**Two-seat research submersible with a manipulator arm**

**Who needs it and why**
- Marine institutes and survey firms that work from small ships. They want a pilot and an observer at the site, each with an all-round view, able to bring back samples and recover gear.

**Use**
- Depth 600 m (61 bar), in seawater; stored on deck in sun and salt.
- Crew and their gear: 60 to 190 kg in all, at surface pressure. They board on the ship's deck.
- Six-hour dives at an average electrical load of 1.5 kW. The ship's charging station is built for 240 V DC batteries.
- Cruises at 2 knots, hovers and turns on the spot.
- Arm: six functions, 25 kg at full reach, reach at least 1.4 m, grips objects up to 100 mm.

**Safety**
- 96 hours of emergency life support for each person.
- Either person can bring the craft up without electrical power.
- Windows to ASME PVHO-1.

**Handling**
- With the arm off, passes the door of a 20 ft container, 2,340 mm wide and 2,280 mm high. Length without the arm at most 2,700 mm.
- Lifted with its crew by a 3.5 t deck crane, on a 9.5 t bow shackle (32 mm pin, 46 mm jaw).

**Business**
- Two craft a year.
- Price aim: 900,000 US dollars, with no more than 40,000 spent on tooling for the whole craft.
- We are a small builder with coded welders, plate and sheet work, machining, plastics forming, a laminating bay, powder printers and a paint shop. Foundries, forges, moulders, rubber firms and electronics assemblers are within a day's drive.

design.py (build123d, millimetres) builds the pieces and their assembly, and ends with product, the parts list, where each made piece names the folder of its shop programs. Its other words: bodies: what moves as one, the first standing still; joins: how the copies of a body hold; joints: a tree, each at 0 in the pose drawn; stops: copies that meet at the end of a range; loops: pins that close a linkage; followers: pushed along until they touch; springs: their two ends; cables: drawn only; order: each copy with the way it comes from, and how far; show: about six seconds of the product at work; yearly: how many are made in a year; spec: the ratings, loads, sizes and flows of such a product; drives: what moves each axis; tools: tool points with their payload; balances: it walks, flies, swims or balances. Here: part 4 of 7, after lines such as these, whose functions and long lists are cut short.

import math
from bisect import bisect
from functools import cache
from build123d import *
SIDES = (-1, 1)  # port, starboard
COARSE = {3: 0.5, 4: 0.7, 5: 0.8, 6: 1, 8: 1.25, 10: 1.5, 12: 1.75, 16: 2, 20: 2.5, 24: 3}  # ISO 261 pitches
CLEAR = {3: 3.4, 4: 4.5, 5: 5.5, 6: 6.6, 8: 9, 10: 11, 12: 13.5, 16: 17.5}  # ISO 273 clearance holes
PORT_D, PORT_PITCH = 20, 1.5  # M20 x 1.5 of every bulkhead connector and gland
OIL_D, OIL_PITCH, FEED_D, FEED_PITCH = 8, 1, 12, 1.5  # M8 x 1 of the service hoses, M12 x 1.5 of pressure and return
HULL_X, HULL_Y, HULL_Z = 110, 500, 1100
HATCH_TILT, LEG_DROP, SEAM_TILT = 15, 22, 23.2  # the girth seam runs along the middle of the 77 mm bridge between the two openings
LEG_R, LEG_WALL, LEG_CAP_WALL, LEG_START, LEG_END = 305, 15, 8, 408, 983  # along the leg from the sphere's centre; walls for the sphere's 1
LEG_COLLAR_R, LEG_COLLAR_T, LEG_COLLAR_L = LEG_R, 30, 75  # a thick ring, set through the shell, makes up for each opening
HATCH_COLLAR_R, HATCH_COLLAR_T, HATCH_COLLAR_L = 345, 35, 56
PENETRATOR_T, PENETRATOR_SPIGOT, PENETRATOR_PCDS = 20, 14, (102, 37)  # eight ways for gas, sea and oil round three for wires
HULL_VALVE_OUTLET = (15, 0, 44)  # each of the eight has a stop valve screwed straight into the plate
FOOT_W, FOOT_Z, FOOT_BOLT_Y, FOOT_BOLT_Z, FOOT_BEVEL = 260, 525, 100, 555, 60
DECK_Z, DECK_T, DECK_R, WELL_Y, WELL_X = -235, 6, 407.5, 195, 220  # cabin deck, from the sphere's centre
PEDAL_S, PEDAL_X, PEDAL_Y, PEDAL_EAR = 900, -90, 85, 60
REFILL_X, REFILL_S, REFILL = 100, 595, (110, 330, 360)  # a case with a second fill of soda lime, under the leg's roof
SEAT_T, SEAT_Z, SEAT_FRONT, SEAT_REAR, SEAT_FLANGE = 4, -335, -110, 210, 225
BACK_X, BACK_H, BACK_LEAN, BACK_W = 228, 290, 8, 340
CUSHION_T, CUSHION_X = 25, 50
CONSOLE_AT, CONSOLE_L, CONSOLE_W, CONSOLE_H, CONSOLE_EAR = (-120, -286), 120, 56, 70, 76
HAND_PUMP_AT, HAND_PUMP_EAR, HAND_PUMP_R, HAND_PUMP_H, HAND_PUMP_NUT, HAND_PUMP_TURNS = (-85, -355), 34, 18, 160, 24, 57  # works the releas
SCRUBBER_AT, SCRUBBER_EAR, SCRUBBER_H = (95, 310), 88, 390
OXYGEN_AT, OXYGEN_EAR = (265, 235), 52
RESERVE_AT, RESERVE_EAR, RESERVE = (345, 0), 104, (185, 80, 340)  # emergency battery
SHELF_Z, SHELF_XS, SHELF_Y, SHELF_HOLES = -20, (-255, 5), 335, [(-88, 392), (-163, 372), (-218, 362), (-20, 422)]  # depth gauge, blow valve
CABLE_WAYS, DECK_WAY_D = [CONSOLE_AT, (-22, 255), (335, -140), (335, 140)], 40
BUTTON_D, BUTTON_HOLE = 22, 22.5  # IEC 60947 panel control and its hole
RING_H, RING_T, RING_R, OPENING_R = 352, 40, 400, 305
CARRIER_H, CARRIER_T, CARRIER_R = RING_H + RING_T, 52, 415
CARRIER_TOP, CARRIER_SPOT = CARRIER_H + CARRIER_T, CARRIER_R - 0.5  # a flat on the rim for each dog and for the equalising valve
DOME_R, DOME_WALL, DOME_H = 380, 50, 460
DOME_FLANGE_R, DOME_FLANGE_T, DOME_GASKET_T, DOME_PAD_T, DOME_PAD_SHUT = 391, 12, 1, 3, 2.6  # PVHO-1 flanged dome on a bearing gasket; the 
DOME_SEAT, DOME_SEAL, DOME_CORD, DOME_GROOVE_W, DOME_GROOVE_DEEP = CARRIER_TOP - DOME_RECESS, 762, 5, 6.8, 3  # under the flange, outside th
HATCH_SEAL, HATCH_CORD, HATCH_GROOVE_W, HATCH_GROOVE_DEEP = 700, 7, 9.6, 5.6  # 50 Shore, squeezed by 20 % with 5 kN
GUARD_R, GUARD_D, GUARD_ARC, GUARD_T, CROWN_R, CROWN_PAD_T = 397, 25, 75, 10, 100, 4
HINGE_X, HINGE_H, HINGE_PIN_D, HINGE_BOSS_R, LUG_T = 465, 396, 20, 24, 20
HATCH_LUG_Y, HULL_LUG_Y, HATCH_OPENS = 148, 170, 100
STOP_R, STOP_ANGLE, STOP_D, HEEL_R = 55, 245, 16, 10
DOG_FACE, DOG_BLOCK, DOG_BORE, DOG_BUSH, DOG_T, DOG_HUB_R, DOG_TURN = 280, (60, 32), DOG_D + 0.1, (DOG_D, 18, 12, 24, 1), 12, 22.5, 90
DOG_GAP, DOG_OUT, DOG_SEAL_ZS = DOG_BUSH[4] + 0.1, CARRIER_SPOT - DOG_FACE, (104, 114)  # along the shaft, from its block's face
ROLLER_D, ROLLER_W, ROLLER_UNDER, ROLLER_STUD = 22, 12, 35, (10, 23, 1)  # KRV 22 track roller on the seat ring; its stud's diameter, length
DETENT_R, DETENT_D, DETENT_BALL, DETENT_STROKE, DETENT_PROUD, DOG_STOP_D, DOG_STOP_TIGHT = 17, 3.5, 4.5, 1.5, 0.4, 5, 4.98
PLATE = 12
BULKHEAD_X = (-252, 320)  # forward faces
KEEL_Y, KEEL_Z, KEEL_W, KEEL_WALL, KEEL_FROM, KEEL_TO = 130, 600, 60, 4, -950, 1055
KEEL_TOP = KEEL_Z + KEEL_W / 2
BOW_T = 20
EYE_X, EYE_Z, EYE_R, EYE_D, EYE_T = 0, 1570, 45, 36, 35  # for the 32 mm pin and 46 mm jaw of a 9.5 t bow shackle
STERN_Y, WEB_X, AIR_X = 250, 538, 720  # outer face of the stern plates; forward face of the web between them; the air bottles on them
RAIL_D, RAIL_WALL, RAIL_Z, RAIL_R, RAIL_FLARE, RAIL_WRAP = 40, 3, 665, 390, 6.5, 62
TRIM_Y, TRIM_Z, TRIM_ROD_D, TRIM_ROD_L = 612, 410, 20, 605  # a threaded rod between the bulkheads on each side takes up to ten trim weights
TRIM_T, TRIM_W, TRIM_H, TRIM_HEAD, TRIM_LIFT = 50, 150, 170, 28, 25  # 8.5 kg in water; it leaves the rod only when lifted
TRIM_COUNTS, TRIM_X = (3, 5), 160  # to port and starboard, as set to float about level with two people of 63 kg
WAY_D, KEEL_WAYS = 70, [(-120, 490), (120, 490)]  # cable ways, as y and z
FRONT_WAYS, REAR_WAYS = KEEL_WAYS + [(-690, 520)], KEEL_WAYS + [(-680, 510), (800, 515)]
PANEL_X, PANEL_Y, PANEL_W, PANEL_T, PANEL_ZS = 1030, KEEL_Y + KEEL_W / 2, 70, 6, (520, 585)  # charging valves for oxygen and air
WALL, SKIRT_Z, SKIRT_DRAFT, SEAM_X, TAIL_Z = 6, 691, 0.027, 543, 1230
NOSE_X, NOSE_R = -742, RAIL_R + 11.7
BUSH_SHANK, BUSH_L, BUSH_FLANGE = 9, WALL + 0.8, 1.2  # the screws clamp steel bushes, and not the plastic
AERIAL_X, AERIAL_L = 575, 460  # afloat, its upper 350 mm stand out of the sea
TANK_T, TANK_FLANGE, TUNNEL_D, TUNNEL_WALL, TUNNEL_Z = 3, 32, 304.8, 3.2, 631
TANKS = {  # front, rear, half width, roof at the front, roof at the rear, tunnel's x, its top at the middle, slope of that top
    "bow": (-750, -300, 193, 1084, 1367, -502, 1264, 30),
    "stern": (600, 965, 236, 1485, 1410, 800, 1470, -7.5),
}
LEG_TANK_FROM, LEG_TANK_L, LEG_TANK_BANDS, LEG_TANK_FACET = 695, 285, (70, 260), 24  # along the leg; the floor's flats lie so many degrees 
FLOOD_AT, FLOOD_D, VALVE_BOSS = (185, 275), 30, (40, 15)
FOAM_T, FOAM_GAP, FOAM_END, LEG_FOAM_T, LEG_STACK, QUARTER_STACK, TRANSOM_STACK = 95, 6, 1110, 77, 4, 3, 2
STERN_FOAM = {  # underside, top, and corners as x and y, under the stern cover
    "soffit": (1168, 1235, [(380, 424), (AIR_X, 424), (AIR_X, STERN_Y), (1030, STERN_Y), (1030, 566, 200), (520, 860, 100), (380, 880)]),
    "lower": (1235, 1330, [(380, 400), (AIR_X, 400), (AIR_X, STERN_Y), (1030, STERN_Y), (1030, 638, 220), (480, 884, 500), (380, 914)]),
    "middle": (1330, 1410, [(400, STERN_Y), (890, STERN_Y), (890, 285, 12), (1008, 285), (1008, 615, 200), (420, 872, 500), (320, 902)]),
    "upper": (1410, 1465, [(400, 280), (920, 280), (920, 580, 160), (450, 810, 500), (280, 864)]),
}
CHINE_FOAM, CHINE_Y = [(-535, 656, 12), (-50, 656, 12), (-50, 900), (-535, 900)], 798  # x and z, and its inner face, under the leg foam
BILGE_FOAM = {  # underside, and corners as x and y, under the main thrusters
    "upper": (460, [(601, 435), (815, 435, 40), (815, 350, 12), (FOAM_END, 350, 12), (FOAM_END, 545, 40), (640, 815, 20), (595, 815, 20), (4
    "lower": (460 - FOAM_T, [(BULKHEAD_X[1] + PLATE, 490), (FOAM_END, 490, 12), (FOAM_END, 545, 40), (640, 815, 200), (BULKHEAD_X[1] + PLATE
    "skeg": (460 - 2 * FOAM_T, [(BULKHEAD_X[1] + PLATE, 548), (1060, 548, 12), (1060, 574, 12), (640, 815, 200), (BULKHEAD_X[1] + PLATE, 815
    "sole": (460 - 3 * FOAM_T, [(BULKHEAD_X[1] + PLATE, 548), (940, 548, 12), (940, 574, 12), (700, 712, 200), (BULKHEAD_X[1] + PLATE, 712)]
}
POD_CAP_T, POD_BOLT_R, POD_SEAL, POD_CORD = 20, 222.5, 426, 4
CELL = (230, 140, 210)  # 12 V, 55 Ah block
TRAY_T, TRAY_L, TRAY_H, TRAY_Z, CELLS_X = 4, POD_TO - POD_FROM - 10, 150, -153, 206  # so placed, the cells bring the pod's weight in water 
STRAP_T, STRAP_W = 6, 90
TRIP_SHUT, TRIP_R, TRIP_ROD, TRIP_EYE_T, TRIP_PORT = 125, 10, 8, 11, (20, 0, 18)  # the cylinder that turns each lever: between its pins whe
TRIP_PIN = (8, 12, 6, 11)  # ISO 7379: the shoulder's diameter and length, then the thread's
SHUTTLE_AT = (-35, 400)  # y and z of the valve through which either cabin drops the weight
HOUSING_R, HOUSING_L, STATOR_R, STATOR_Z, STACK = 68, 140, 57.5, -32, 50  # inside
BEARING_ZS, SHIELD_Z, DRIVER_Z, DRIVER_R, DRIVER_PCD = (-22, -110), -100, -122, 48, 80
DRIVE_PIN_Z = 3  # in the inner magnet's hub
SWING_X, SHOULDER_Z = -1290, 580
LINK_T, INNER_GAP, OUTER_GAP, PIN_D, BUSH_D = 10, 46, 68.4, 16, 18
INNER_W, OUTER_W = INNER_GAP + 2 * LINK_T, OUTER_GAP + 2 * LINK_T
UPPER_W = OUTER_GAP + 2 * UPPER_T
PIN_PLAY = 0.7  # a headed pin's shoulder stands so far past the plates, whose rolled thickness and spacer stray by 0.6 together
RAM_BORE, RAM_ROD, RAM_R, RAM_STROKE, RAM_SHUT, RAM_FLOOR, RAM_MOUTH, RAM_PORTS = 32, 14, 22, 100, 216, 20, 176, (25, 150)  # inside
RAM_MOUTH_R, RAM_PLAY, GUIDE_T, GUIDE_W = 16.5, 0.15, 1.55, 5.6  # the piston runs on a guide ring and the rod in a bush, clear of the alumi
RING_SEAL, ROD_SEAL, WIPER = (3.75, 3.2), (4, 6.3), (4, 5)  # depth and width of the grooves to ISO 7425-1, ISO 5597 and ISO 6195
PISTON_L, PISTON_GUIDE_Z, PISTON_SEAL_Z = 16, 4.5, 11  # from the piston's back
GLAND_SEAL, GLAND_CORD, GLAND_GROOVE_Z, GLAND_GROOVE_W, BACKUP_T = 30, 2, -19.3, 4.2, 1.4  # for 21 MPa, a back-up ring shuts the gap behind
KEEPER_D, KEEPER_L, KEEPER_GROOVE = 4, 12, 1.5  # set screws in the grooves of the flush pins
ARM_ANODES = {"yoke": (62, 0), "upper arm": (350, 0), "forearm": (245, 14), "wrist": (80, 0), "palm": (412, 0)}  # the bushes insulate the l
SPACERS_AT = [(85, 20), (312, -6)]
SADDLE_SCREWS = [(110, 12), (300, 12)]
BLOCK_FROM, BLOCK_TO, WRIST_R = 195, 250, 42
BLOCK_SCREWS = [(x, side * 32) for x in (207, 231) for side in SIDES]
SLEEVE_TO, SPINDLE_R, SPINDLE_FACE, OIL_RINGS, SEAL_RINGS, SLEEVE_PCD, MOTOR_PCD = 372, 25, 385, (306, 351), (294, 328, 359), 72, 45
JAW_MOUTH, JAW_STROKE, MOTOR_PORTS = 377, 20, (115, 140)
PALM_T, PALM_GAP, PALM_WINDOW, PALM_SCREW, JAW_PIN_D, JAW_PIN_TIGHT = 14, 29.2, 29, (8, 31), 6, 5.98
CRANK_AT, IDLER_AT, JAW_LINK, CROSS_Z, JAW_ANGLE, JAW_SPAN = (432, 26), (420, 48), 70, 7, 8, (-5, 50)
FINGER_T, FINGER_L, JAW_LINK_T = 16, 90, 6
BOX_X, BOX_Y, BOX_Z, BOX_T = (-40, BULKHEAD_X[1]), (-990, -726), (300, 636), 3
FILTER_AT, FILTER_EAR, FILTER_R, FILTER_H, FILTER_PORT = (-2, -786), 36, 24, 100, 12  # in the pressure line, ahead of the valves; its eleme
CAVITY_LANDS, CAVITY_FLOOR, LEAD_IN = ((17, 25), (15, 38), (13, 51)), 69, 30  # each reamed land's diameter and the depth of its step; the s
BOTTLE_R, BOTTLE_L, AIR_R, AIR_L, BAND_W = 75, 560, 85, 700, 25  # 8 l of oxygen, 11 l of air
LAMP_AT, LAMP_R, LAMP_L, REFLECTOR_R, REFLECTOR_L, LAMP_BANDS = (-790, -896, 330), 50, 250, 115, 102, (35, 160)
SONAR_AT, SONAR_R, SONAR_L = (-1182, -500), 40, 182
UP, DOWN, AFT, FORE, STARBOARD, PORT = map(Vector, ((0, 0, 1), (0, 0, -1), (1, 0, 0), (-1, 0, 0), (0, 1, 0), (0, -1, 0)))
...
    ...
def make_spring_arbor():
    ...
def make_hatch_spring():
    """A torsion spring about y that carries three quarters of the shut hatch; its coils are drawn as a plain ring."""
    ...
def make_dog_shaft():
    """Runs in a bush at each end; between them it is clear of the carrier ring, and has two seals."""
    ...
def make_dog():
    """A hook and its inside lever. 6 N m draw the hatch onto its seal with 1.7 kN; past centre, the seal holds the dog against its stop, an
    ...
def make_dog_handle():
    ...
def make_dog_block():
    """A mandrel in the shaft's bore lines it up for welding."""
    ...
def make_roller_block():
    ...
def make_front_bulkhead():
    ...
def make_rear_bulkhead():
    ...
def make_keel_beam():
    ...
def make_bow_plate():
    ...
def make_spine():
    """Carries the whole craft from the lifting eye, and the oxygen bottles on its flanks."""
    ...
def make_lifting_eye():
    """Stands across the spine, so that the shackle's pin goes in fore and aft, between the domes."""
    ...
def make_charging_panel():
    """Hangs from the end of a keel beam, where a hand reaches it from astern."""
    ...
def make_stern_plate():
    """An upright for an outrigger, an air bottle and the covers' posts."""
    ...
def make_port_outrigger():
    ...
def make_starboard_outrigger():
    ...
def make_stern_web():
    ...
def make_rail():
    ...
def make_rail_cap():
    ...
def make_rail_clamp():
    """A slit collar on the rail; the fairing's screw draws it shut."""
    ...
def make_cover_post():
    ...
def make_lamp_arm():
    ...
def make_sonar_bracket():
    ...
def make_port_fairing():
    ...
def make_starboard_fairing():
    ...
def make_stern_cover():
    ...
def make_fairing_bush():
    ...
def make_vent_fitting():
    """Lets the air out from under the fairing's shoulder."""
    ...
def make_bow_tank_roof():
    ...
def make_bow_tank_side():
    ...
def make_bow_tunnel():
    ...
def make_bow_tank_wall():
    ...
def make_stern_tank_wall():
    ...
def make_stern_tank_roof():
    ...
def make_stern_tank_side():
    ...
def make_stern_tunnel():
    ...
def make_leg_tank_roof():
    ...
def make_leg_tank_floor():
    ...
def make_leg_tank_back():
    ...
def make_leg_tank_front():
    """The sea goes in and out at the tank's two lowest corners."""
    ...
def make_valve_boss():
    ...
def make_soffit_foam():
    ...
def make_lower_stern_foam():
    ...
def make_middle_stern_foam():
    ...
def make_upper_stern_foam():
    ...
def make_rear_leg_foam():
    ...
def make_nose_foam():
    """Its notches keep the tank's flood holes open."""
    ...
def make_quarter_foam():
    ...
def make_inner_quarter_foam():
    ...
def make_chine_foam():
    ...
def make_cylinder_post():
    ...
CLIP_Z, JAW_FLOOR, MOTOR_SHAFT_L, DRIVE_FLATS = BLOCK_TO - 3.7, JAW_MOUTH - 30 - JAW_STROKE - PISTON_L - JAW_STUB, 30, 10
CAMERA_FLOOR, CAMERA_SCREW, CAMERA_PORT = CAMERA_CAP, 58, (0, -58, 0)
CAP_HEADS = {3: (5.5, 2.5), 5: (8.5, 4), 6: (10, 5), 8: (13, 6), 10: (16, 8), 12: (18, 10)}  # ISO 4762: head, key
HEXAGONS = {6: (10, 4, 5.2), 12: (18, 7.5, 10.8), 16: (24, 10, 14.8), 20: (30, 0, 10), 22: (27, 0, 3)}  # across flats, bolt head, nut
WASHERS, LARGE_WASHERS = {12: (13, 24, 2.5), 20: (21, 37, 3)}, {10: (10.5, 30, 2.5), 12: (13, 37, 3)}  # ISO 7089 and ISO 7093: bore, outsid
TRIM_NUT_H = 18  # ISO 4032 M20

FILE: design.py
STOCK = {
    "Foot bolt": "ISO4017 M16x50", "Foot nut": "ISO7040 M16", "Penetrator screw": "ISO4762 M8x30", "Penetrator seal": "ORING 135x3", "Cabin screw": "ISO4762 M6x10",
    "Hatch seal": f"ORING {HATCH_SEAL}x{HATCH_CORD}", "Dome seal": f"ORING {DOME_SEAL}x{DOME_CORD}", "Dog seal": "ORING 12x2.5", "Guard screw": "ISO7380 M8x25",
    "Trim rod": f"ROD M{TRIM_ROD_D}x{TRIM_ROD_L}", "Trim nut": f"ISO4032 M{TRIM_ROD_D}", "Trim washer": f"ISO7089 M{TRIM_ROD_D}", "Keeper screw": f"ISO4026 M{KEEPER_D}x{KEEPER_L}",
    "Skirt screw": "ISO7380 M6x20", "Cover screw": "ISO7380 M6x20", "Gland nut": "ISO4035 M20x1.5", "Tank screw": "ISO4762 M6x70", "Tank nut": "ISO7040 M6",
    "Pod seal": f"ORING {POD_SEAL}x{POD_CORD}", "Pod screw": "ISO4762 M6x25", "Strap screw": "ISO4762 M6x10", "Tray screw": "ISO4762 M8x20",
    "Lever stop": "ISO4762 M8x12", "Release screw": "ISO4762 M12x25",
    "Cup seal": "ORING 76x2.5", "Cap seal": "ORING 118x2.5", "Cap screw": "ISO10642 M4x10", "Cup screw": "ISO4762 M5x25", "Propeller screw": "ISO4762 M10x20", "Driver screw": "ISO4762 M3x6",
    "Pinch screw": "ISO4762 M8x40", "Clamp screw": "ISO10642 M10x30",
    "Base screw": "ISO4762 M12x30", "Link screw": "ISO4762 M8x25", "Spacer screw": "ISO4762 M8x30", "Pin washer": "ISO7089 M12", "Pin nut": "ISO7040 M12",
    "Gland seal": f"ORING {GLAND_SEAL}x{GLAND_CORD}", "Motor screw": "ISO4762 M6x50", "Sleeve screw": "ISO4762 M5x65", "Palm screw": "ISO4762 M6x16",
    "Camera seal": "ORING 172x2.5", "Window seal": "ORING 166x2.5", "Camera screw": "ISO4762 M6x12", "Sonar screw": "ISO4762 M6x20",
    "Box screw": "ISO4762 M8x16", "Lid screw": "ISO7380 M8x16", "Handle screw": "ISO4762 M6x12", "Pump screw": "ISO4762 M6x16", "Pump nut": "ISO7040 M6",
    "Manifold screw": "ISO4762 M10x35", "Valve cover screw": "ISO4762 M5x20", "Board screw": "TAPPING 2.9x9.5",
    "Junction seal": "ORING 191x3", "Junction screw": "ISO4762 M5x25", "Junction bolt": "ISO4762 M10x30", "Chassis screw": "ISO4762 M6x14", "Gear screw": "ISO4762 M6x10",
    "Monitor screw": "ISO4762 M6x8",
}


def hexagon(across, z, height, mode=Mode.ADD):
    extrude(outline([polar(across / math.sqrt(3), 60 * k) for k in range(6)], Plane.XY.offset(z)), height, mode=mode)


def make_screw(kind, d, length):
    shank = [(0, -length), (d / 2, -length, -0.1 * d)]
    with BuildPart() as part:
        if kind == "ISO4762":
            head, key = CAP_HEADS[d]
            revolve(half_section(shank + [(d / 2, 0), (head / 2, 0), (head / 2, d, -0.1 * d), (0, d)]), Axis.Z)
            hexagon(key, d, -0.55 * d, Mode.SUBTRACT)
        elif kind == "ISO7380":
            revolve(half_section(shank + [(d / 2, 0), (0.875 * d, 0), (0.875 * d, 0.55 * d, 0.45 * d), (0, 0.55 * d)]), Axis.Z)
            hexagon(0.63 * d, 0.55 * d, -0.35 * d, Mode.SUBTRACT)
        elif kind == "ISO10642":
            revolve(half_section(shank + [(d / 2, -0.62 * d), (1.12 * d, 0), (0, 0)]), Axis.Z)
            hexagon(0.6 * d, 0, -0.44 * d, Mode.SUBTRACT)
        elif kind == "ISO4026":
            revolve(half_section(shank + [(d / 2, 0), (0, 0)]), Axis.Z)
            hexagon(d / 2, 0, -0.6 * d, Mode.SUBTRACT)
        elif kind == "ROD":
            revolve(half_section(shank + [(d / 2, 0, -0.1 * d), (0, 0)]), Axis.Z)
        elif kind == "ISO4017":
            revolve(half_section(shank + [(d / 2, 0), (0, 0)]), Axis.Z)
            hexagon(HEXAGONS[d][0], 0, HEXAGONS[d][1])
        else:
            revolve(half_section(shank + [(d / 2, 0), (2.75, 0), (2.75, 2.4, 1.2), (0, 2.4)]), Axis.Z)
    return part.part


def make_nut(d, locking, height=None):
    across, height = HEXAGONS[d][0], height or HEXAGONS[d][2]
    with BuildPart() as part:
        hexagon(across, 0, height)
        if locking:
            add(tube(d, 0.94 * across, 0.3 * d, height))
        holes([(0, 0, 0)], UP, d, 2 * d)
    return part.part


def make_o_ring(bore, cord):
    with BuildPart() as part:
        Torus((bore + cord) / 2, cord / 2)
    return held_to(part.part, 0.05)


def make_ring_seal(bore):
    """A polyurethane ring on a rubber spring, for a shaft's groove; its crown is drawn pressed into the bore."""
    floor, half = bore / 2 - RING_SEAL[0], RING_SEAL[1] / 2 - 0.15
    return turned([(floor, -half), (bore / 2 - 0.4, -half), (bore / 2 + 0.3, -0.6), (bore / 2 + 0.3, 0.6), (bore / 2 - 0.4, half), (floor, half)])


def make_rod_seal():
    """A U-cup, open toward the oil; its lips are drawn pressed into rod and groove."""
    rod, floor, half = RAM_ROD / 2, RAM_ROD / 2 + ROD_SEAL[0], ROD_SEAL[1] / 2 - 0.3
    return turned([(rod - 0.3, -half), (rod + 1, -half), (rod + 2, 0), (floor - 1, -half), (floor + 0.3, -half), (floor - 0.1, half), (rod + 0.1, half)])


def make_wiper():
    rod, floor, half = RAM_ROD / 2, RAM_ROD / 2 + WIPER[0] + 0.04, WIPER[1] / 2
    return turned([(rod + 0.5, -half), (floor, -half), (floor, half), (rod + 2.6, half), (rod + 0.8, half + 2.5), (rod - 0.2, half + 2.5), (rod + 0.5, half)])


def make_guide_ring(bore):
    """A split band that springs into its groove."""
    with BuildPart() as part:
        add(tube(bore, bore + 2 * GUIDE_T - 0.04, GUIDE_W - 0.2, 0.1 - GUIDE_W / 2))
        Box(1.5, bore, GUIDE_W, align=(Align.CENTER, Align.MIN, Align.CENTER), mode=Mode.SUBTRACT)
    return part.part


def make_backup_ring():
    """A flat ring, cut on the slant, that springs into the gland's groove."""
    with BuildPart() as part:
        add(tube(GLAND_SEAL, 2 * RAM_MOUTH_R, BACKUP_T))
        with Locations(Pos(GLAND_SEAL / 2, 0, BACKUP_T / 2) * Rot(30, 0, 0)):
            Box(10, 10, 0.1, mode=Mode.SUBTRACT)
    return part.part


def make_dowel(d, length):
    return turned([(0, 0), (d / 2 + 0.004, 0, -0.6), (d / 2 + 0.004, length, -0.6), (0, length)])


def standard(name):
    """A standard part, from its designation."""
    kind, size = STOCK[name].split()
    sizes = [float(number) for number in size.lstrip("M").split("x")]
    if kind in ("ISO7040", "ISO4035"):
        return make_nut(sizes[0], kind == "ISO7040")
    if kind == "ISO4032":
        return make_nut(sizes[0], False, TRIM_NUT_H)
    if kind == "ISO7089":
        return tube(*WASHERS[sizes[0]])
    return make_o_ring(*sizes) if kind == "ORING" else make_screw(kind, *sizes)


def make_circlip():
    """DIN 471 50 x 2, as it sits in its groove."""
    inner, lug, width, gap, ear, hole = 23.5, 6.9, 5.1, 6.3, 5, 2.5
    across = (gap + ear) / 2
    with BuildPart() as part:
        with BuildSketch() as flat:
            with Locations((0, 0.2 * width)):
                Circle(inner + 0.8 * width)
            with Locations((-across, -0.6 * inner), (across, -0.6 * inner)):
                Rectangle(ear, inner + lug, align=(Align.CENTER, Align.MAX))
            Circle(inner + lug, mode=Mode.INTERSECT)
            Circle(inner, mode=Mode.SUBTRACT)
            Rectangle(gap, inner + 2 * lug, align=(Align.CENTER, Align.MAX), mode=Mode.SUBTRACT)
            fillet(flat.vertices(), 0.15 * width)
            with Locations(*((side * across, -math.sqrt((inner + lug - hole) ** 2 - across ** 2)) for side in SIDES)):
                Circle(hole / 2, mode=Mode.SUBTRACT)
        extrude(amount=2)
    return part.part


def make_flanged_bush(bore, outside, length, flange, thick):
    return turned([(bore / 2 + 0.03, thick - length), (outside / 2 + 0.03, thick - length, -0.5), (outside / 2 + 0.03, 0), (flange / 2, 0), (flange / 2, thick), (bore / 2 + 0.03, thick)])


def make_band(circles, width, turn=0):
    """A stainless band round the circles, with its worm housing on the first, turned so far from the side away from the others."""
    u, v, r = circles[0]
    away = Vector(u - sum(c[0] for c in circles[1:]) / (len(circles) - 1), v - sum(c[1] for c in circles[1:]) / (len(circles) - 1)).normalized().rotate(Axis.Z, turn)
    with BuildPart() as part:
        extrude(belt([(x, y, radius + 0.8) for x, y, radius in circles]), width / 2, both=True)
        with Locations(aim(Vector(u, v) + away * (r + 0.2), away, UP)):
            Box(width, 24, 9, align=ON_BASE)
        extrude(belt(circles), width, both=True, mode=Mode.SUBTRACT)
    return part.part


def make_leg_tank_band():
    """Runs round the leg and over the bends of the tank's roof; its housing lies under the leg."""
    bends = make_leg_tank_back().faces().sort_by(Axis.Z)[0].edges().filter_by(GeomType.CIRCLE).sort_by(Axis.Y)
    return make_band([(0, 0, LEG_R)] + [(bend.arc_center.X, bend.arc_center.Y, bend.radius) for bend in bends], BAND_W)


def make_edge_trim(hole, plate):
    """A rubber channel, laid round a hole in a plate that stands on z = 0."""
    r = hole / 2
    return turned([(r - 2.5, -2, 2), (r + 5, -2), (r + 5, 0), (r, 0), (r, plate), (r + 5, plate), (r + 5, plate + 2), (r - 2.5, plate + 2, 2)])


def make_connector(length=12, body=22, tall=34):
    """A bulkhead connector or gland, M20 x 1.5, with its plug on; the shoulder lies on z = 0."""
    with BuildPart() as part:
        revolve(half_section([(0, -length), (PORT_D / 2, -length, -1), (PORT_D / 2, 0), (body / 2, 0), (body / 2, tall - 10), (6, tall), (0, tall)]), Axis.Z)
        hexagon(25, 0, 8)
    return part.part


def make_hose_elbow(d):
    with BuildPart() as part:
        add(make_stud_part(d, 0.7 * d, [(d / 2 + 2, 0), (d / 2 + 2, d + 4, -1), (0, d + 4)]))
        add(Solid.make_cylinder(d / 2 - 0.5, d + 6, Plane((0, 0, d - 1), z_dir=AFT)))
    return part.part


def make_stud_part(thread, length, body):
    """A unit that screws in by its own stud: the half section of its body stands on z = 0."""
    return turned([(0, -length), (thread / 2, -length, -0.6), (thread / 2, 0), *body])


def make_eared_unit(ear, body, size=None):
    """A unit with two ears for M6 screws, round by its half section or square by its size."""
    with BuildPart() as part:
        extrude(belt([(-ear, 0, 9), (ear, 0, 9)]), SEAT_T)
        if size:
            Box(*size, align=ON_BASE)
        if body:
            revolve(half_section([(0, 0), *body]), Axis.Z)
        holes([(side * ear, 0, 0) for side in SIDES], UP, CLEAR[6], SEAT_T)
    return part.part


def make_refill_case():
    """Rests on its two bars, and is screwed down from below."""
    with BuildPart() as part:
        Box(*REFILL, align=(Align.MIN, Align.CENTER, Align.CENTER))
        holes(REFILL_INSERTS, AFT, 6, 10)
    return part.part


def make_pedal():
    with BuildPart() as part:
        add(make_eared_unit(PEDAL_EAR, None, (90, 116, 20)))
        extrude(outline([(-58, 20), (58, 20), (110, 40), (106, 48), (-58, 62, 6)], Plane.YZ), 42, both=True)
    return part.part


TERMINALS = [(side * 85, 42, CELL[2] + 8) for side in SIDES]


def make_battery():
    with BuildPart() as part:
        Box(*CELL, align=ON_BASE)
        fillet(part.edges().filter_by(Axis.Z), 6)
        chamfer(part.edges().group_by(Axis.Z)[-1], 5)
        with Locations(*((x, y, CELL[2]) for x, y, _ in TERMINALS)):
            Cylinder(8, 8, align=ON_BASE)
    return part.part


def make_bottle(radius, length):
    with BuildPart() as part:
        revolve(half_section([(0, 0), (radius, 0, 20), (radius, length - 10, radius - 22), (18, length - 10), (18, length + 10), (13, length + 10), (13, length + 55, -2), (0, length + 55)]), Axis.Z)
    return held_to(part.part, 0.03)


def make_bearing_ring(inner):
    """A ring of a 6203; the balls are drawn as a ridge in the outer ring, which runs in the inner ring's track."""
    if inner:
        return turned([(8.5, 0), (12.2, 0), (12.2, 4.75), (11.6, 4.75), (11.6, 7.25), (12.2, 7.25), (12.2, 12), (8.5, 12)])
    return turned([(12.45, 0), (20, 0, -0.6), (20, 12, -0.6), (12.45, 12), (12.45, 7.2), (11.65, 7.2), (11.65, 4.8), (12.45, 4.8)])


def make_stator():
    with BuildPart() as part:
        revolve(half_section([(43.5, STATOR_Z), (44.8, STATOR_Z), (44.8, STATOR_Z + 6.5, -2), (54, STATOR_Z + 6.5, -2), (54, STATOR_Z), (STATOR_R, STATOR_Z), (STATOR_R, STATOR_Z - STACK),
                         (54, STATOR_Z - STACK), (54, STATOR_Z - STACK - 9, -2), (44.8, STATOR_Z - STACK - 9, -2), (44.8, STATOR_Z - STACK), (43.5, STATOR_Z - STACK)]), Axis.Z)
    return part.part


def make_inner_magnet():
    with BuildPart() as part:
        add([tube(16, 56, 40, 8, 1), tube(16, 30, 12, -4)])
        holes([(-SPRING_PIN_L / 2, 0, DRIVE_PIN_Z)], AFT, SPRING_PIN_D, SPRING_PIN_L)
    return part.part


SPRING_PIN_D, SPRING_PIN_L, SPRING_PIN_WALL, SPRING_PIN_CHAMFER, SPRING_PIN_SLOT = 4, 30, 0.8, 0.75, 0.48  # ISO 8752, as it sits in its hole


def make_spring_pin_pin():
    with BuildPart() as pin:
        with Locations((0, 0, -SPRING_PIN_L / 2)):
            Cylinder(SPRING_PIN_D / 2, SPRING_PIN_L)
            chamfer(pin.edges().filter_by(GeomType.CIRCLE), SPRING_PIN_CHAMFER, 0.5 * SPRING_PIN_WALL)
            Cylinder(SPRING_PIN_D / 2 - SPRING_PIN_WALL, SPRING_PIN_L, mode=Mode.SUBTRACT)
        with Locations((0, -SPRING_PIN_D / 2, -SPRING_PIN_L / 2)):
            Box(SPRING_PIN_SLOT, SPRING_PIN_D, SPRING_PIN_L, mode=Mode.SUBTRACT)
    return pin.part


def make_roller_stud():
    d, length, _ = ROLLER_STUD
    return turned([(0, -ROLLER_W - 1.2), (8.5, -ROLLER_W - 1.2), (8.5, 1 - ROLLER_W), (7, 1 - ROLLER_W), (7, -2.2), (8.5, -2.2), (8.5, 0), (d / 2, 0), (d / 2, length, -0.8), (0, length)])


def make_dog_roller():
    near, far, r = -0.6, -0.6 - ROLLER_W, ROLLER_D / 2
    return turned([(8.6, far), (r, far, -0.3), (r, near, -0.3), (8.6, near), (8.6, -2.3), (7.04, -2.3), (7.04, 1.1 - ROLLER_W), (8.6, 1.1 - ROLLER_W)])


def make_detent_body():
    """A ball plunger M8 x 16; its nose is rolled in over the ball, and has a slot for the driver."""
    r = DETENT_BALL / 2
    with BuildPart() as part:
        revolve(half_section([(0, -16), (4, -16, -0.6), (4, 0, -0.6), (r - 0.03, 0), (r - 0.03, -0.27), (r + 0.05, -0.27), (r + 0.05, -10), (0, -10)]), Axis.Z)
        Box(8, 1.2, 2, mode=Mode.SUBTRACT)
    return part.part


def make_detent_ball():
    with BuildPart() as part:
        with Locations((0, 0, DETENT_STROKE - DETENT_BALL / 2)):
            Sphere(DETENT_BALL / 2)
    return part.part


def make_hull_valve():
    """An angle valve with a swivelling outlet and a quarter-turn wing."""
    reach, _, z = HULL_VALVE_OUTLET
    with BuildPart() as part:
        add(make_stud_part(PORT_D, 14, [(11, 0), (11, 56, -1), (4, 56), (4, 68), (0, 68)]))
        hexagon(24, 0, 10)
        add(Solid.make_cylinder(4, reach, Plane((0, 0, z), z_dir=AFT)))
        extrude(outline([(-8, 66), (8, 66), (reach, 86, 5), (-reach, 86, 5)], Plane.XZ), 5, both=True)
    return part.part


HAND_PUMP_STROKE = HAND_PUMP_TURNS * COARSE[12]


def make_release_pump():
    floor, nut = HAND_PUMP_H - HAND_PUMP_NUT - HAND_PUMP_STROKE, HAND_PUMP_H - HAND_PUMP_NUT
    return make_eared_unit(HAND_PUMP_EAR, [(HAND_PUMP_R, 0), (HAND_PUMP_R, HAND_PUMP_H, -3), (6, HAND_PUMP_H), (6, nut), (9, nut), (9, floor), (0, floor)])


def make_release_handle():
    top = HAND_PUMP_H + HAND_PUMP_STROKE + 35
    with BuildPart() as part:
        revolve(half_section([(0, HAND_PUMP_H - HAND_PUMP_NUT), (6, HAND_PUMP_H - HAND_PUMP_NUT), (6, top - 12), (11, top - 12), (11, top + 12, -2), (0, top + 12)]), Axis.Z)
        with Locations((0, 0, top)):
            Cylinder(6, 100, rotation=(90, 0, 0))
    return part.part


def trip_eye(x, toward):
    with BuildPart() as part:
        extrude(belt([(x, 0, 8), (x + toward * 12, 0, 5)]), TRIP_EYE_T / 2, both=True)
        holes([(x, 0, -TRIP_EYE_T / 2)], UP, TRIP_PIN[0] + 0.05, TRIP_EYE_T)
    return part.part


def make_release_cylinder():
    rod, mouth = TRIP_ROD / 2 + 0.04, TRIP_SHUT - 19
    with BuildPart() as part:
        add(trip_eye(0, 1))
        revolve(outline([(13, 0), (18, 0), (18, rod), (mouth, rod), (mouth, TRIP_R, -1), (13, TRIP_R, -1)]), Axis.X)
        add(Solid.make_cylinder(4, TRIP_PORT[2] - 6, Plane(TRIP_PORT, z_dir=DOWN)))
    return part.part


def make_release_rod():
    with BuildPart() as part:
        add([trip_eye(TRIP_SHUT, -1), Solid.make_cylinder(TRIP_ROD / 2, TRIP_SHUT - 32, Plane.YZ.offset(20))])
    return part.part


def make_shoulder_screw():
    d, length, thread, depth = TRIP_PIN
    with BuildPart() as part:
        add(make_stud_part(thread, depth, [(d / 2 - 0.01, 0), (d / 2 - 0.01, length), (6.5, length), (6.5, length + 5.5, -0.5), (0, length + 5.5)]))
        hexagon(4, length + 5.5, -3.3, Mode.SUBTRACT)
    return part.part


def make_standoff():
    with BuildPart() as part:
        hexagon(5.5, 0, SHIELD_Z - 10 - DRIVER_Z)
        add(Solid.make_cylinder(1.5, 6, Plane.XY.offset(-6)))
        holes([(0, 0, SHIELD_Z - 10 - DRIVER_Z)], DOWN, 3, 7)
    return part.part


def make_wrist_motor(shaft):
    with BuildPart() as part:
        if shaft:
            add(Solid.make_cylinder(8, MOTOR_SHAFT_L + 20, Plane.XY.offset(BLOCK_FROM - 20)))
            with Locations(*((side * (DRIVE_FLATS / 2 + 3), 0, BLOCK_FROM + 12) for side in SIDES)):
                Box(6, 20, 20, align=ON_BASE, mode=Mode.SUBTRACT)
        else:
            revolve(half_section([(0, 95), (30, 95, -3), (30, BLOCK_FROM), (15.95, BLOCK_FROM), (15.95, BLOCK_FROM + 5, -0.5), (8.03, BLOCK_FROM + 5), (8.03, BLOCK_FROM - 20.1), (0, BLOCK_FROM - 20.1)]), Axis.Z)
            holes(circle_of(MOTOR_PCD, 3, BLOCK_FROM, 90), DOWN, 6, 14)
            holes([(0, 30, z) for z in MOTOR_PORTS], PORT, OIL_D, 8)
    return part.part


def make_camera_module():
    with BuildPart() as part:
        add(make_eared_unit(CAMERA_SCREW, [(35, 0), (35, 150), (48, 170), (48, 265, -2), (0, 265)], (80, 80, 140)))
    return part.part


def make_pump_unit():
    with BuildPart() as part:
        add(make_eared_unit(PUMP_EAR, None, (280, 90, 30)))
        with Locations(aim((-140, 0, 80), AFT)):
            add(turned([(0, 0), (42, 0, -4), (42, 70), (65, 70, -4), (65, 280, 12), (0, 280)]))
    return part.part


def make_oil_filter():
    return make_eared_unit(FILTER_EAR, [(FILTER_R - 3, 0), (FILTER_R - 3, FILTER_H - 30), (FILTER_R, FILTER_H - 30), (FILTER_R, FILTER_H, -2), (0, FILTER_H)])


def make_handle():
    half = (HANDLE_XS[1] - HANDLE_XS[0]) / 2
    with BuildPart() as part:
        with BuildLine(Plane.XZ) as path:
            FilletPolyline((-half, 0), (-half, 26), (half, 26), (half, 0), radius=12)
        with BuildSketch(), Locations((-half, 0)):
            Circle(6)
        sweep(path=path.line)
        holes([(side * half, 0, 0) for side in SIDES], UP, 6, 11)
    return part.part


def make_sonar_body():
    with BuildPart() as part:
        revolve(half_section([(0, 30), (9, 30, -2), (9, 0), (SONAR_R, 0, -2), (SONAR_R, 55 - SONAR_L), (0, 55 - SONAR_L)]), Axis.Z)
        holes([(0, side * 26, 0) for side in SIDES], DOWN, 6, 10)
    return part.part


def make_reflector():
    """The dish, with the glass over the burner in its middle."""
    return turned([(0, 0), (LAMP_R + 4, 0), (REFLECTOR_R - 16, -55, 90), (REFLECTOR_R, -REFLECTOR_L), (REFLECTOR_R - 4, -REFLECTOR_L), (REFLECTOR_R - 20, -56.5, 86), (LAMP_R + 2.5, -4), (30, -4), (30, -50, 22), (0, -50)])


def make_cartridge(*head):
    """A cartridge for the manifold's cavities, with a sealed band for each land."""
    nose = [p for d, z in CAVITY_LANDS[::-1] for p in ((d / 2 - 1.5, -z - 6), (d / 2 - 0.03, -z - 6), (d / 2 - 0.03, -z - 2), (d / 2 - 1.5, -z - 2))]
    return turned([(0, nose[0][1]), *nose[1:], (nose[-1][0], -9), (PORT_D / 2, -9), (PORT_D / 2, 0), (13, 0), *head])


def make_cartridge_valve():
    return make_cartridge((13, 8), (15, 8), (15, 60, -2), (0, 60))


def make_panel_control(*body, stud=10):
    return make_stud_part(BUTTON_D, stud, [(15, 0), (15, 6), *body])


def make_hand_valve():
    return make_panel_control((11, 6), (11, 32), (5, 32), (5, 42), (20, 42, 3), (20, 56, 5), (0, 56), stud=12)


def make_emergency_regulator():
    """The reducer, with its demand valve and coiled hose stowed on top."""
    return make_panel_control((16, 6), (16, 50), (32, 55), (32, 95, 10), (0, 95), stud=12)


def make_charging_valve():
    """Its gauge lies next to the panel, and the capped filling nipple stands out behind."""
    return make_stud_part(PORT_D, 20, [(25, 0), (25, 26, -2), (11, 26), (11, 38), (14, 38), (14, 54, -1.5), (0, 54)])


def make_lamp_body():
    return turned([(0, 0), (LAMP_R, 0), (LAMP_R, LAMP_L - 30, 12), (16, LAMP_L - 30), (16, LAMP_L, -3), (0, LAMP_L)])


def make_sonar_head():
    return turned([(0, -SONAR_L), (SONAR_R - 1, -SONAR_L, 22), (SONAR_R - 1, 55 - SONAR_L), (0, 55 - SONAR_L)])


# ---------------------------------------------------------------- assembly

HERE = [Location()]
UPRIGHT = Rot(90, 0, 0)  # stands a flat piece up along x, with its thickness toward -y


def along(points, way=UP, z=None):
    """Places at points, each with its z along a direction; z, if given, is their common height."""
    return [aim((*p[:2], p[2] if z is None else z), way) for p in points]


def within(frames, places):
    return [frame * place for frame in frames for place in places]


def put(piece, frames=HERE, places=HERE):
    return [place * piece for place in within(frames, places)]


def across(x, y=0, z=0):
    """Stands a flat piece up across the craft, with its thickness toward the stern."""
    return aim((x, y, z), AFT, STARBOARD)


def lifted(*heights):
    return [Pos(0, 0, z) for z in heights]


def both_ends(half):
    """Two places on the z axis that face away from each other."""
    return [aim((0, 0, side * half), (0, 0, side)) for side in SIDES]


def side_plates(gap, thickness=LINK_T):
    return [Pos(0, side * (gap + thickness) / 2, 0) * UPRIGHT for side in SIDES]


def ears(ear):
    return [Pos(side * ear, 0, SEAT_T) for side in SIDES]


FOOT_BOLTS = [(x, side * HULL_Y + k * FOOT_BOLT_Y, FOOT_BOLT_Z) for side in SIDES for x in BULKHEAD_X for k in SIDES]
CABIN_SCREWS = [place for deck, leg in zip(DECKS, LEGS) for place in within([deck], along(DECK_SCREWS, UP, SEAT_T)) + within([leg], within(PEDAL_PLACES, ears(PEDAL_EAR)) + within(REFILL_BARS, along(REFILL_SCREWS, FORE)))]
CUSHIONS = [Pos(CUSHION_X, 0, SEAT_DEEP + SEAT_T), Pos(BACK_X, 0, 0) * Rot(0, BACK_LEAN, 0) * aim((0, 0, 155), FORE, UP)]
CONSOLES = within(DECKS, CONSOLE_PLACES)
HAND_PUMPS = within(DECKS, HAND_PUMP_PLACES)
HULL_VALVES = [aim((x, y, -PENETRATOR_SPIGOT), DOWN, (x, y, 0)) for x, y, _ in PENETRATORS[:8]]
DOG_BLOCKS = [dog * Rot(0, 0, 90 - 90 * hand) for dog, hand in zip(DOGS, DOG_HANDS)]  # x along the shut levers
DOG_HOOKS = [dog * Pos(0, 0, -DOG_GAP - DOG_T / 2) * Rot(0, 90 - 90 * hand, 0) for dog, hand in zip(DOGS, DOG_HANDS)]
DOG_PINS = within(DOG_HOOKS, [aim(polar(SPRING_PIN_L / 2, 45), polar(1, 45), UP)])
ROLLERS, DETENTS = within(DOGS, [Pos(0, -ROLLER_UNDER)]), within(DOG_BLOCKS, [aim((DETENT_R, 0, -DETENT_PROUD), DOWN)])
GUARD_BARS = [Pos(0, 0, DOME_H) * Rot(0, 0, 45 + 90 * k) for k in range(4)]
POD_CAPS = within(PODS, POD_ENDS)
ON_STRAP = {name: Pos(x, 0, TRAY_T + CELL[2] + STRAP_T) for name, (x, _, _) in POD_GEAR.items()}
POD_STRAP_SCREWS = along(STRAP_SCREWS, DOWN, 0) + [ON_STRAP[name] * place for name, (_, ear, _) in POD_GEAR.items() for place in ears(ear)]
TRIM_ROD_FROM = BULKHEAD_X[0] - TRIM_NUT_H - 5

TRIM_WASHERS = [within([rod * Pos(0, 0, TRIM_X)], both_ends(count * TRIM_T / 2)) for rod, count in zip(TRIM_RODS, TRIM_COUNTS)]
TRIM_NUTS = [within([rod * Pos(0, 0, BULKHEAD_X[0] + PLATE / 2)], both_ends(PLATE / 2)) + within(washers, lifted(WASHERS[TRIM_ROD_D][2])) for rod, washers in zip(TRIM_RODS, TRIM_WASHERS)]
TRIM_WEIGHTS = [rod * Pos(0, 0, TRIM_X + (n - (count - 1) / 2) * TRIM_T) * Rot(0, 90 - 90 * side, 0) for rod, side, count in zip(TRIM_RODS, SIDES, TRIM_COUNTS) for n in range(count)]
SHUTTLE = aim((BULKHEAD_X[0], *SHUTTLE_AT), FORE, UP)
TANK_VALVES, TANK_SCREWS = [roof_valve(tank) for tank in TANKS], [at for tank in TANKS for at in tank_screws(tank)]
TANK_VALVES += within(LEG_TANKS, [LEG_TANK_VALVE])
FLIPS = [Rot(90 - 90 * side, 0, 0) for side in SIDES]  # a flat piece drawn for starboard serves port turned over
BOX_PORT = aim((BOX_X[0], *BOX_GLAND), FORE)
VALVE_PLUG = VALVE_BOX * aim(VALVE_PORT, AFT)
GLAND_NUTS = [place * aim((0, 0, -wall), DOWN) for place, wall in ((TANK_VALVES[0], TANK_T), (TANK_VALVES[1], TANK_T), (AERIAL, WALL + 0.1), (BOX_PORT, BOX_T), *((vent, WALL + 0.4) for vent in VENTS), (VALVE_PLUG, 4),
                                                                   *((valve, PANEL_T) for valve in CHARGING))]
DRIVER = Pos(0, 0, DRIVER_Z) * Rot(0, 180, 0)
THRUSTER_PLUG = aim((0, 0, THRUSTER_TAIL), DOWN)
BASE = aim((KEEL_FROM - BOW_T, 0, SHOULDER_Z), FORE, STARBOARD)
OUTER_EYES = [RAM_PINS[0][0], RAM_PINS[1][0], RAM_PINS[2][0], RAM_PINS[3][1]]  # cylinder ends that lie between outer plates
HEADED_PINS, FLUSH_PINS = PIVOTS + OUTER_EYES + [RAM_PINS[3][0]], [eye for _, eye in RAM_PINS[:3]]
PIN_KINDS = ["Long pin", "Upper arm pin", "Upper arm pin", "Long pin"] * 2 + ["Short pin"]
PIN_GRIPS = {"Long pin": OUTER_W, "Upper arm pin": UPPER_W, "Short pin": INNER_W, "Hinge pin": 2 * HINGE_HALF}
KEEPERS = within(within([SWING], YOKE_KEEPERS) + [FOREARM * Pos(ELBOW_CRANK[0], y, ELBOW_CRANK[1]) for y in CHEEKS], lifted(PIN_D / 2 - KEEPER_GROOVE + KEEPER_L))
BUTTON_ANODES = [SWING * aim((*ARM_ANODES["yoke"], -INNER_W / 2), DOWN), pin_at(HAND, ARM_ANODES["palm"]) * Pos(0, 0, PALM_GAP / 2 + LINK_T)]
BUTTON_ANODES += [pin_at(link, ARM_ANODES[name]) * end for link, name, width in ((UPPER, "upper arm", UPPER_W), (FOREARM, "forearm", INNER_W), (HAND, "wrist", OUTER_W)) for end in both_ends(width / 2)]
PIN_ENDS = [pin * both_ends(PIN_GRIPS[kind] / 2 + PIN_PLAY)[0] for pin, kind in zip(HEADED_PINS, PIN_KINDS)] + within(map(pin_at, HINGES), both_ends(HINGE_HALF + PIN_PLAY)[:1])
SPACER_SCREWS = within([pin_at(UPPER, at) for at in SPACERS_AT], both_ends(UPPER_W / 2))
LINK_SCREWS = [place for link, spots, width in ((FOREARM, SADDLE_SCREWS, INNER_W), (HAND, BLOCK_SCREWS, OUTER_W))
               for spot in spots for place in within([pin_at(link, spot)], both_ends(width / 2))]
PISTONS = [rod * Pos(0, 0, -ROD_L - PISTON_L) for rod in RODS] + [JAW_ROD * Pos(0, 0, -JAW_ROD_L - PISTON_L)]
IDLER_END = (FINGER_AT[0] + IDLER_OFFSET[0], FINGER_AT[1] + IDLER_OFFSET[1])
CROSS_PINS = [pin_at(jaw, (cross_x(JAW_ANGLE), CROSS_Z)) for jaw in JAWS]
JAW_PINS = CROSS_PINS + [pin_at(jaw, at) for jaw in JAWS for at in (FINGER_AT, IDLER_END)]
CAMERA_PLUG = CAMERA * aim(CAMERA_PORT, DOWN)
JUNCTION_PLUGS = within(JUNCTION_ENDS[1:], along(JUNCTION_PORTS))
BOX_MIDDLE = sum(BOX_Z) / 2
ANODES = [aim((BULKHEAD_X[0], *FRONT_ANODE), FORE), aim((BULKHEAD_X[1] + PLATE, *REAR_ANODE), AFT)]
ANODES += [aim((STERN_ANODE[0], side * (STERN_Y - PLATE), STERN_ANODE[1]), (0, -side, 0)) for side in SIDES]
TRANSDUCER = aim((WEB_X + PLATE, 0, TRANSDUCER_Z), AFT)
RAILS = [Pos(NOSE_X, side * HULL_Y, RAIL_Z) * flip for side, flip in zip(SIDES, FLIPS)]
FAIRING_BUSHES = SKIRT_SCREWS + within(POSTS, lifted(BUSH_L - WALL - 0.3))


def pins_of(kind):
    return [pin for pin, name in zip(HEADED_PINS, PIN_KINDS) if name == kind]


def jaw_pair(at):
    return [Pos(at[0], side * (PALM_GAP / 2 - JAW_LINK_T / 2 - 0.3), at[1]) * UPRIGHT * Rot(0, 0, JAW_ANGLE) for side in SIDES]


def stern_foams(level):
    low, high, _ = STERN_FOAM[level]
    return within(lifted((low + high) / 2), FLIPS)


def leg_foams():
    return [leg * Pos(0, 0, LEG_TANK_FROM - (n + 0.5) * LEG_FOAM_T) * flip for leg, flip in zip(LEGS, FLIPS) for n in range(LEG_STACK)]
TRANSOM_FOAMS = [across(TANKS["stern"][1] + (n + 0.5) * FOAM_T) for n in range(TRANSOM_STACK)]


def bilge_foams(level):
    return within(lifted(BILGE_FOAM[level][0] + FOAM_T / 2), FLIPS)


def upright_foams(y, *layers):
    return [Pos(0, side * (y + (n + 0.5) * FOAM_T)) * UPRIGHT for side in SIDES for n in layers]


def pod_unit(name):
    _, ear, size = POD_GEAR[name]
    return put(make_eared_unit(ear, None, size), TRAYS, [ON_STRAP[name]])


def chassis_unit(name):
    at, size = CHASSIS_GEAR[name]
    return put(make_eared_unit(size[0] / 2 + 9, None, size), [CHASSIS * Pos(*at)])


if __name__ == "__main__":
    assembly = Compound(children=[
        *put(make_front_bulkhead(), [across(BULKHEAD_X[0])]),  # Front bulkhead
        *put(make_rear_bulkhead(), [across(BULKHEAD_X[1])]),  # Rear bulkhead
        *put(make_keel_beam(), [Pos(0, side * KEEL_Y, KEEL_Z) for side in SIDES]),  # Keel beam
        *put(make_bow_plate(), [across(KEEL_FROM - BOW_T)]),  # Bow plate
        *put(make_spine(), [Pos(0, PLATE / 2) * UPRIGHT]),  # Spine
        *put(make_lifting_eye(), [across(EYE_X, 0, EYE_Z)]),  # Lifting eye
        *put(make_charging_panel(), [aim((PANEL_X + PANEL_T, -PANEL_Y, 0), FORE, PORT), across(PANEL_X, PANEL_Y)]),  # Charging panel
        *put(make_stern_plate(), [Pos(0, y) * UPRIGHT for y in (PLATE - STERN_Y, STERN_Y)]),  # Stern plate
        *put(make_port_outrigger()),  # Port outrigger
        *put(make_starboard_outrigger()),  # Starboard outrigger
        *put(make_stern_web(), [across(WEB_X)]),  # Stern web
        *put(make_rail(), RAILS),  # Rail
        *put(make_rail_cap(), RAILS, RAIL_ENDS),  # Rail cap
        *put(make_rail_clamp(), RAIL_CLAMPS),  # Rail clamp
        *put(make_cover_post(), POSTS, lifted(-WALL - 0.3)),  # Cover post
        *put(make_lamp_arm(), [Pos(LAMP_AT)]),  # Lamp arm
        *put(make_sonar_bracket(), [SONAR]),  # Sonar bracket
        *put(make_cylinder_post(), POST_PINS),  # Cylinder post
        *put(make_stud_part(10, 11, [(35, 0), (33, 30, 6), (0, 30)]), ANODES),  # Anode
        *put(make_edge_trim(WAY_D, PLATE), [across(x, *way) for x, ways in zip(BULKHEAD_X, (FRONT_WAYS, REAR_WAYS)) for way in ways]),  # Bulkhead trim

        *put(make_upper_hemisphere(), HULLS, [Rot(0, SEAM_TILT, 0)]),  # Upper hemisphere
        *put(make_lower_hemisphere(), HULLS, [Rot(0, SEAM_TILT + 180, 0)]),  # Lower hemisphere
        *put(make_hatch_collar(), HATCHES, lifted(RING_H - HATCH_COLLAR_L)),  # Hatch collar
        *put(make_leg_collar(), LEGS, lifted(LEG_START - LEG_COLLAR_L)),  # Leg collar
        *put(make_leg_cylinder(), LEGS, lifted(LEG_START)),  # Leg cylinder
        *put(make_leg_cap(), LEGS, lifted(LEG_END)),  # Leg cap
        *put(make_seat_ring(), HATCHES, lifted(RING_H)),  # Seat ring
        *put(make_hull_lug(), HINGES, [Pos(0, y) * UPRIGHT for y in (-HULL_LUG_Y, HULL_LUG_Y + LUG_T)]),  # Hull lug
        *put(make_stop_bar(), HINGES, [UPRIGHT * Pos(*polar(STOP_R, STOP_ANGLE))]),  # Stop bar
        *put(make_front_foot(), [across(FEET_X[0], side * HULL_Y, FOOT_BOLT_Z) for side in SIDES]),  # Front foot
        *put(make_rear_foot(), [across(FEET_X[1], side * HULL_Y, FOOT_BOLT_Z) for side in SIDES]),  # Rear foot
        *put(standard("Foot bolt"), along(FOOT_BOLTS, FORE)),  # Foot bolt
        *put(standard("Foot nut"), along(FOOT_BOLTS, AFT), lifted(2 * PLATE)),  # Foot nut
        *put(make_penetrator_boss(), BOSSES),  # Penetrator boss
        *put(make_penetrator_plate(), BOSSES),  # Penetrator plate
        *put(standard("Penetrator seal"), BOSSES, lifted(-7)),  # Penetrator seal
        *put(standard("Penetrator screw"), BOSSES, along(BOSS_SCREWS, UP, PENETRATOR_T)),  # Penetrator screw
        *put(make_connector(), BOSSES, along(PENETRATORS[8:])),  # Penetrator
        *put(make_connector(body=16), BOSSES, along(PENETRATORS[:8])),  # Hull union
        *put(make_hull_valve(), BOSSES, HULL_VALVES),  # Hull valve

        *put(make_cabin_deck(), DECKS),  # Cabin deck
        *put(make_edge_trim(DECK_WAY_D, DECK_T), DECKS, along(CABLE_WAYS, DOWN, 0)),  # Deck trim
        *put(make_pedal_plate(), LEGS, lifted(PEDAL_S)),  # Pedal plate
        *put(make_refill_bar(), LEGS, REFILL_BARS),  # Refill bar
        *put(make_seat(), DECKS),  # Seat
        *put(make_backrest(), DECKS),  # Backrest
        *put(make_seat_cushion(), DECKS, CUSHIONS[:1]),  # Seat cushion
        *put(make_cushion(), DECKS, CUSHIONS[1:]),  # Cushion
        *put(make_console(), CONSOLES),  # Console
        *put(make_panel_control((8, 6), (8, 18), (20, 18), (20, 30, 6), (0, 30)), CONSOLES, along(BUTTONS[:1])),  # Stop button
        *put(make_panel_control((5, 24), (5, 50), (11, 56), (13, 100, 10), (0, 100)), CONSOLES, along(BUTTONS[1:])),  # Joystick
        *put(make_release_pump(), HAND_PUMPS),  # Release pump
        *put(make_release_handle(), HAND_PUMPS),  # Release handle
        *put(make_nut(BUTTON_D, False), CONSOLES, along(BUTTONS, DOWN, CONSOLE_H - SEAT_T)),  # Control nut
        *put(make_instrument_shelf(), SHELVES),  # Instrument shelf
        *put(make_panel_control((42, 10), (42, 40, -2), (0, 40), stud=12), SHELVES, along(SHELF_HOLES[:1], UP, 0)),  # Depth gauge
        *put(make_hand_valve(), SHELVES, along(SHELF_HOLES[1:2], UP, 0)),  # Blow valve
        *put(make_hand_valve(), SHELVES, along(SHELF_HOLES[2:3], UP, 0)),  # Cabin vent
        *put(make_emergency_regulator(), SHELVES, along(SHELF_HOLES[3:], UP, 0)),  # Emergency regulator
        *put(make_nut(BUTTON_D, False), SHELVES, along(SHELF_HOLES, DOWN, -DECK_T)),  # Shelf nut
        *put(make_eared_unit(CONSOLE_EAR, None, (130, 110, 120)), DECKS, CONTROLLER_PLACES),  # Controller
        *put(make_eared_unit(SCRUBBER_EAR, [(75, 0), (75, SCRUBBER_H - 30, 8), (50, SCRUBBER_H - 30), (50, SCRUBBER_H, 6), (0, SCRUBBER_H)]), DECKS, SCRUBBER_PLACES),  # Scrubber
        *put(make_eared_unit(OXYGEN_EAR, [(38, 0), (38, 100, 8), (14, 100), (14, 120, 3), (0, 120)]), DECKS, OXYGEN_PLACES),  # Oxygen controller
        *put(make_eared_unit(RESERVE_EAR, None, RESERVE), DECKS, RESERVE_PLACES),  # Emergency battery
        *put(make_refill_case(), LEGS, REFILL_PLACES),  # Refill case
        *put(make_pedal(), LEGS, PEDAL_PLACES),  # Pedal
        *put(standard("Cabin screw"), CABIN_SCREWS),  # Cabin screw

        *put(make_carrier_ring(), HATCHES, lifted(CARRIER_H)),  # Carrier ring
        *put(standard("Hatch seal"), HATCHES, lifted(CARRIER_H - HATCH_GROOVE_DEEP / 2)),  # Hatch seal
        *put(standard("Dome seal"), HATCHES, lifted(DOME_SEAT + (DOME_GASKET_T - DOME_GROOVE_DEEP) / 2)),  # Dome seal
        *put(make_dome_gasket(), HATCHES, lifted(DOME_SEAT)),  # Dome gasket
        *put(make_dome_pad(), HATCHES, lifted(CARRIER_TOP - DOME_PAD_SHUT)),  # Dome pad
        *put(make_dome(), HATCHES, lifted(DOME_H)),  # Dome
        *put(make_guard_bar(), HATCHES, GUARD_BARS),  # Guard bar
        *put(make_crown(), HATCHES, lifted(DOME_H)),  # Crown
        *put(make_crown_pad(), HATCHES, lifted(DOME_H + CROWN_SEAT - CROWN_PAD_T)),  # Crown pad
        *put(make_guard_ring(), HATCHES, lifted(CARRIER_H)),  # Guard ring
        *put(standard("Guard screw"), HATCHES, along(GUARD_SCREWS, UP, CARRIER_TOP + GUARD_T)),  # Guard screw
        *put(make_hatch_lug(), HINGES, [Pos(0, y) * UPRIGHT for y in (-HATCH_LUG_Y, HATCH_LUG_Y + LUG_T)]),  # Hatch lug
        *put(make_flanged_bush(20, 23, 21.5, 30, 1.5), map(pin_at, HINGES), both_ends(HATCH_LUG_Y + LUG_T)),  # Hinge bush
        *put(make_hinge_pin(), map(pin_at, HINGES)),  # Hinge pin
        *put(make_spring_arbor(), map(pin_at, HINGES)),  # Spring arbor
        *put(make_hatch_spring(), HINGES),  # Hatch spring
        *put(make_dog_block(), DOG_BLOCKS),  # Dog block
        *put(make_flanged_bush(*DOG_BUSH), DOGS, [aim((0, 0, 0), DOWN), Pos(0, 0, DOG_OUT)]),  # Dog bush
        *put(make_dog_shaft(), [dog * Rot(0, 0, 45 * hand) for dog, hand in zip(DOGS, DOG_HANDS)]),  # Dog shaft
        *put(standard("Dog seal"), DOGS, lifted(*DOG_SEAL_ZS)),  # Dog seal
        *put(make_dog_handle(), DOG_BLOCKS, lifted(DOG_OUT + DOG_GAP)),  # Dog handle
        *put(make_dog(), DOG_HOOKS),  # Dog
        *put(make_spring_pin_pin(), DOG_PINS),  # Dog pin
        *put(make_dowel(DOG_STOP_D, 24), DOG_BLOCKS, [Pos(-DETENT_R, 0, -10)]),  # Dog stop
        *put(make_detent_body(), DETENTS),  # Detent body
        *put(make_detent_ball(), DETENTS),  # Detent ball
        *put(make_roller_block(), ROLLERS),  # Roller block
        *put(make_roller_stud(), ROLLERS),  # Roller stud
        *put(make_dog_roller(), ROLLERS),  # Dog roller
        *put(make_stud_part(FEED_D, 10, [(9, 0), (9, 5), (11, 5), (11, 14, -1), (0, 14)]), HATCHES, [EQUALISER]),  # Equalising valve

        *put(make_port_fairing()),  # Port fairing
        *put(make_starboard_fairing()),  # Starboard fairing
        *put(make_stern_cover()),  # Stern cover
        *put(make_fairing_bush(), FAIRING_BUSHES),  # Fairing bush
        *put(standard("Skirt screw"), SKIRT_SCREWS, lifted(BUSH_FLANGE)),  # Skirt screw
        *put(standard("Cover screw"), FAIRING_BUSHES[len(SKIRT_SCREWS):], lifted(BUSH_FLANGE)),  # Cover screw
        *put(make_vent_fitting(), VENTS, lifted(0.4)),  # Vent fitting
        *put(make_stud_part(PORT_D, 18, [(15, 0), (15, 14, 5), (7, 24), (7, 130), (2.5, 140), (2.5, AERIAL_L, 2), (0, AERIAL_L)]), [AERIAL]),  # Aerial
        *put(make_bow_tank_roof()),  # Bow tank roof
        *put(make_bow_tank_wall()),  # Bow tank wall
        *put(make_bow_tank_side(), [Pos(0, y) * UPRIGHT for y in (TANK_T - TANKS["bow"][2], TANKS["bow"][2])]),  # Bow tank side
        *put(make_bow_tunnel(), [Pos(TANKS["bow"][5], 0, TUNNEL_Z)]),  # Bow tunnel
        *put(make_stern_tank_roof()),  # Stern tank roof
        *put(make_stern_tank_wall()),  # Stern tank wall
        *put(make_stern_tank_side(), [Pos(0, y) * UPRIGHT for y in (TANK_T - TANKS["stern"][2], TANKS["stern"][2])]),  # Stern tank side
        *put(make_stern_tunnel(), [Pos(TANKS["stern"][5], 0, TUNNEL_Z)]),  # Stern tunnel
        *put(make_leg_tank_roof(), LEG_TANKS),  # Leg tank roof
        *put(make_leg_tank_floor(), LEG_TANKS),  # Leg tank floor
        *put(make_leg_tank_back(), LEG_TANKS),  # Leg tank back
        *put(make_leg_tank_front(), LEG_TANKS, lifted(LEG_TANK_L - TANK_T)),  # Leg tank front
        *put(make_valve_boss(), TANK_VALVES[2:], lifted(-TANK_T - VALVE_BOSS[1])),  # Valve boss
        *put(make_leg_tank_band(), LEG_TANKS, lifted(*LEG_TANK_BANDS)),  # Leg tank band
        *put(make_stud_part(PORT_D, 15, [(16, 0), (16, 22, 4), (0, 22)]), TANK_VALVES),  # Tank valve
        *put(standard("Gland nut"), GLAND_NUTS),  # Gland nut
        *put(standard("Tank screw"), along(TANK_SCREWS, UP, KEEL_TOP + TANK_T)),  # Tank screw
        *put(standard("Tank nut"), along(TANK_SCREWS, DOWN, KEEL_TOP - KEEL_W)),  # Tank nut
        *put(make_soffit_foam(), stern_foams("soffit")),  # Soffit foam
        *put(make_lower_stern_foam(), stern_foams("lower")),  # Lower stern foam
        *put(make_middle_stern_foam(), stern_foams("middle")),  # Middle stern foam
        *put(make_upper_stern_foam(), stern_foams("upper")),  # Upper stern foam

        *put(make_rear_leg_foam(), leg_foams()),  # Rear leg foam
        *put(make_nose_foam(), LEG_TANKS, lifted(LEG_TANK_L + LEG_FOAM_T / 2)),  # Nose foam
        *put(make_chine_foam(), upright_foams(CHINE_Y, 0)),  # Chine foam
        *put(make_inner_quarter_foam(), upright_foams(STERN_Y, 0)),  # Inner quarter foam
        *put(make_quarter_foam(), upright_foams(STERN_Y, *range(1, QUARTER_STACK))),  # Quarter foam
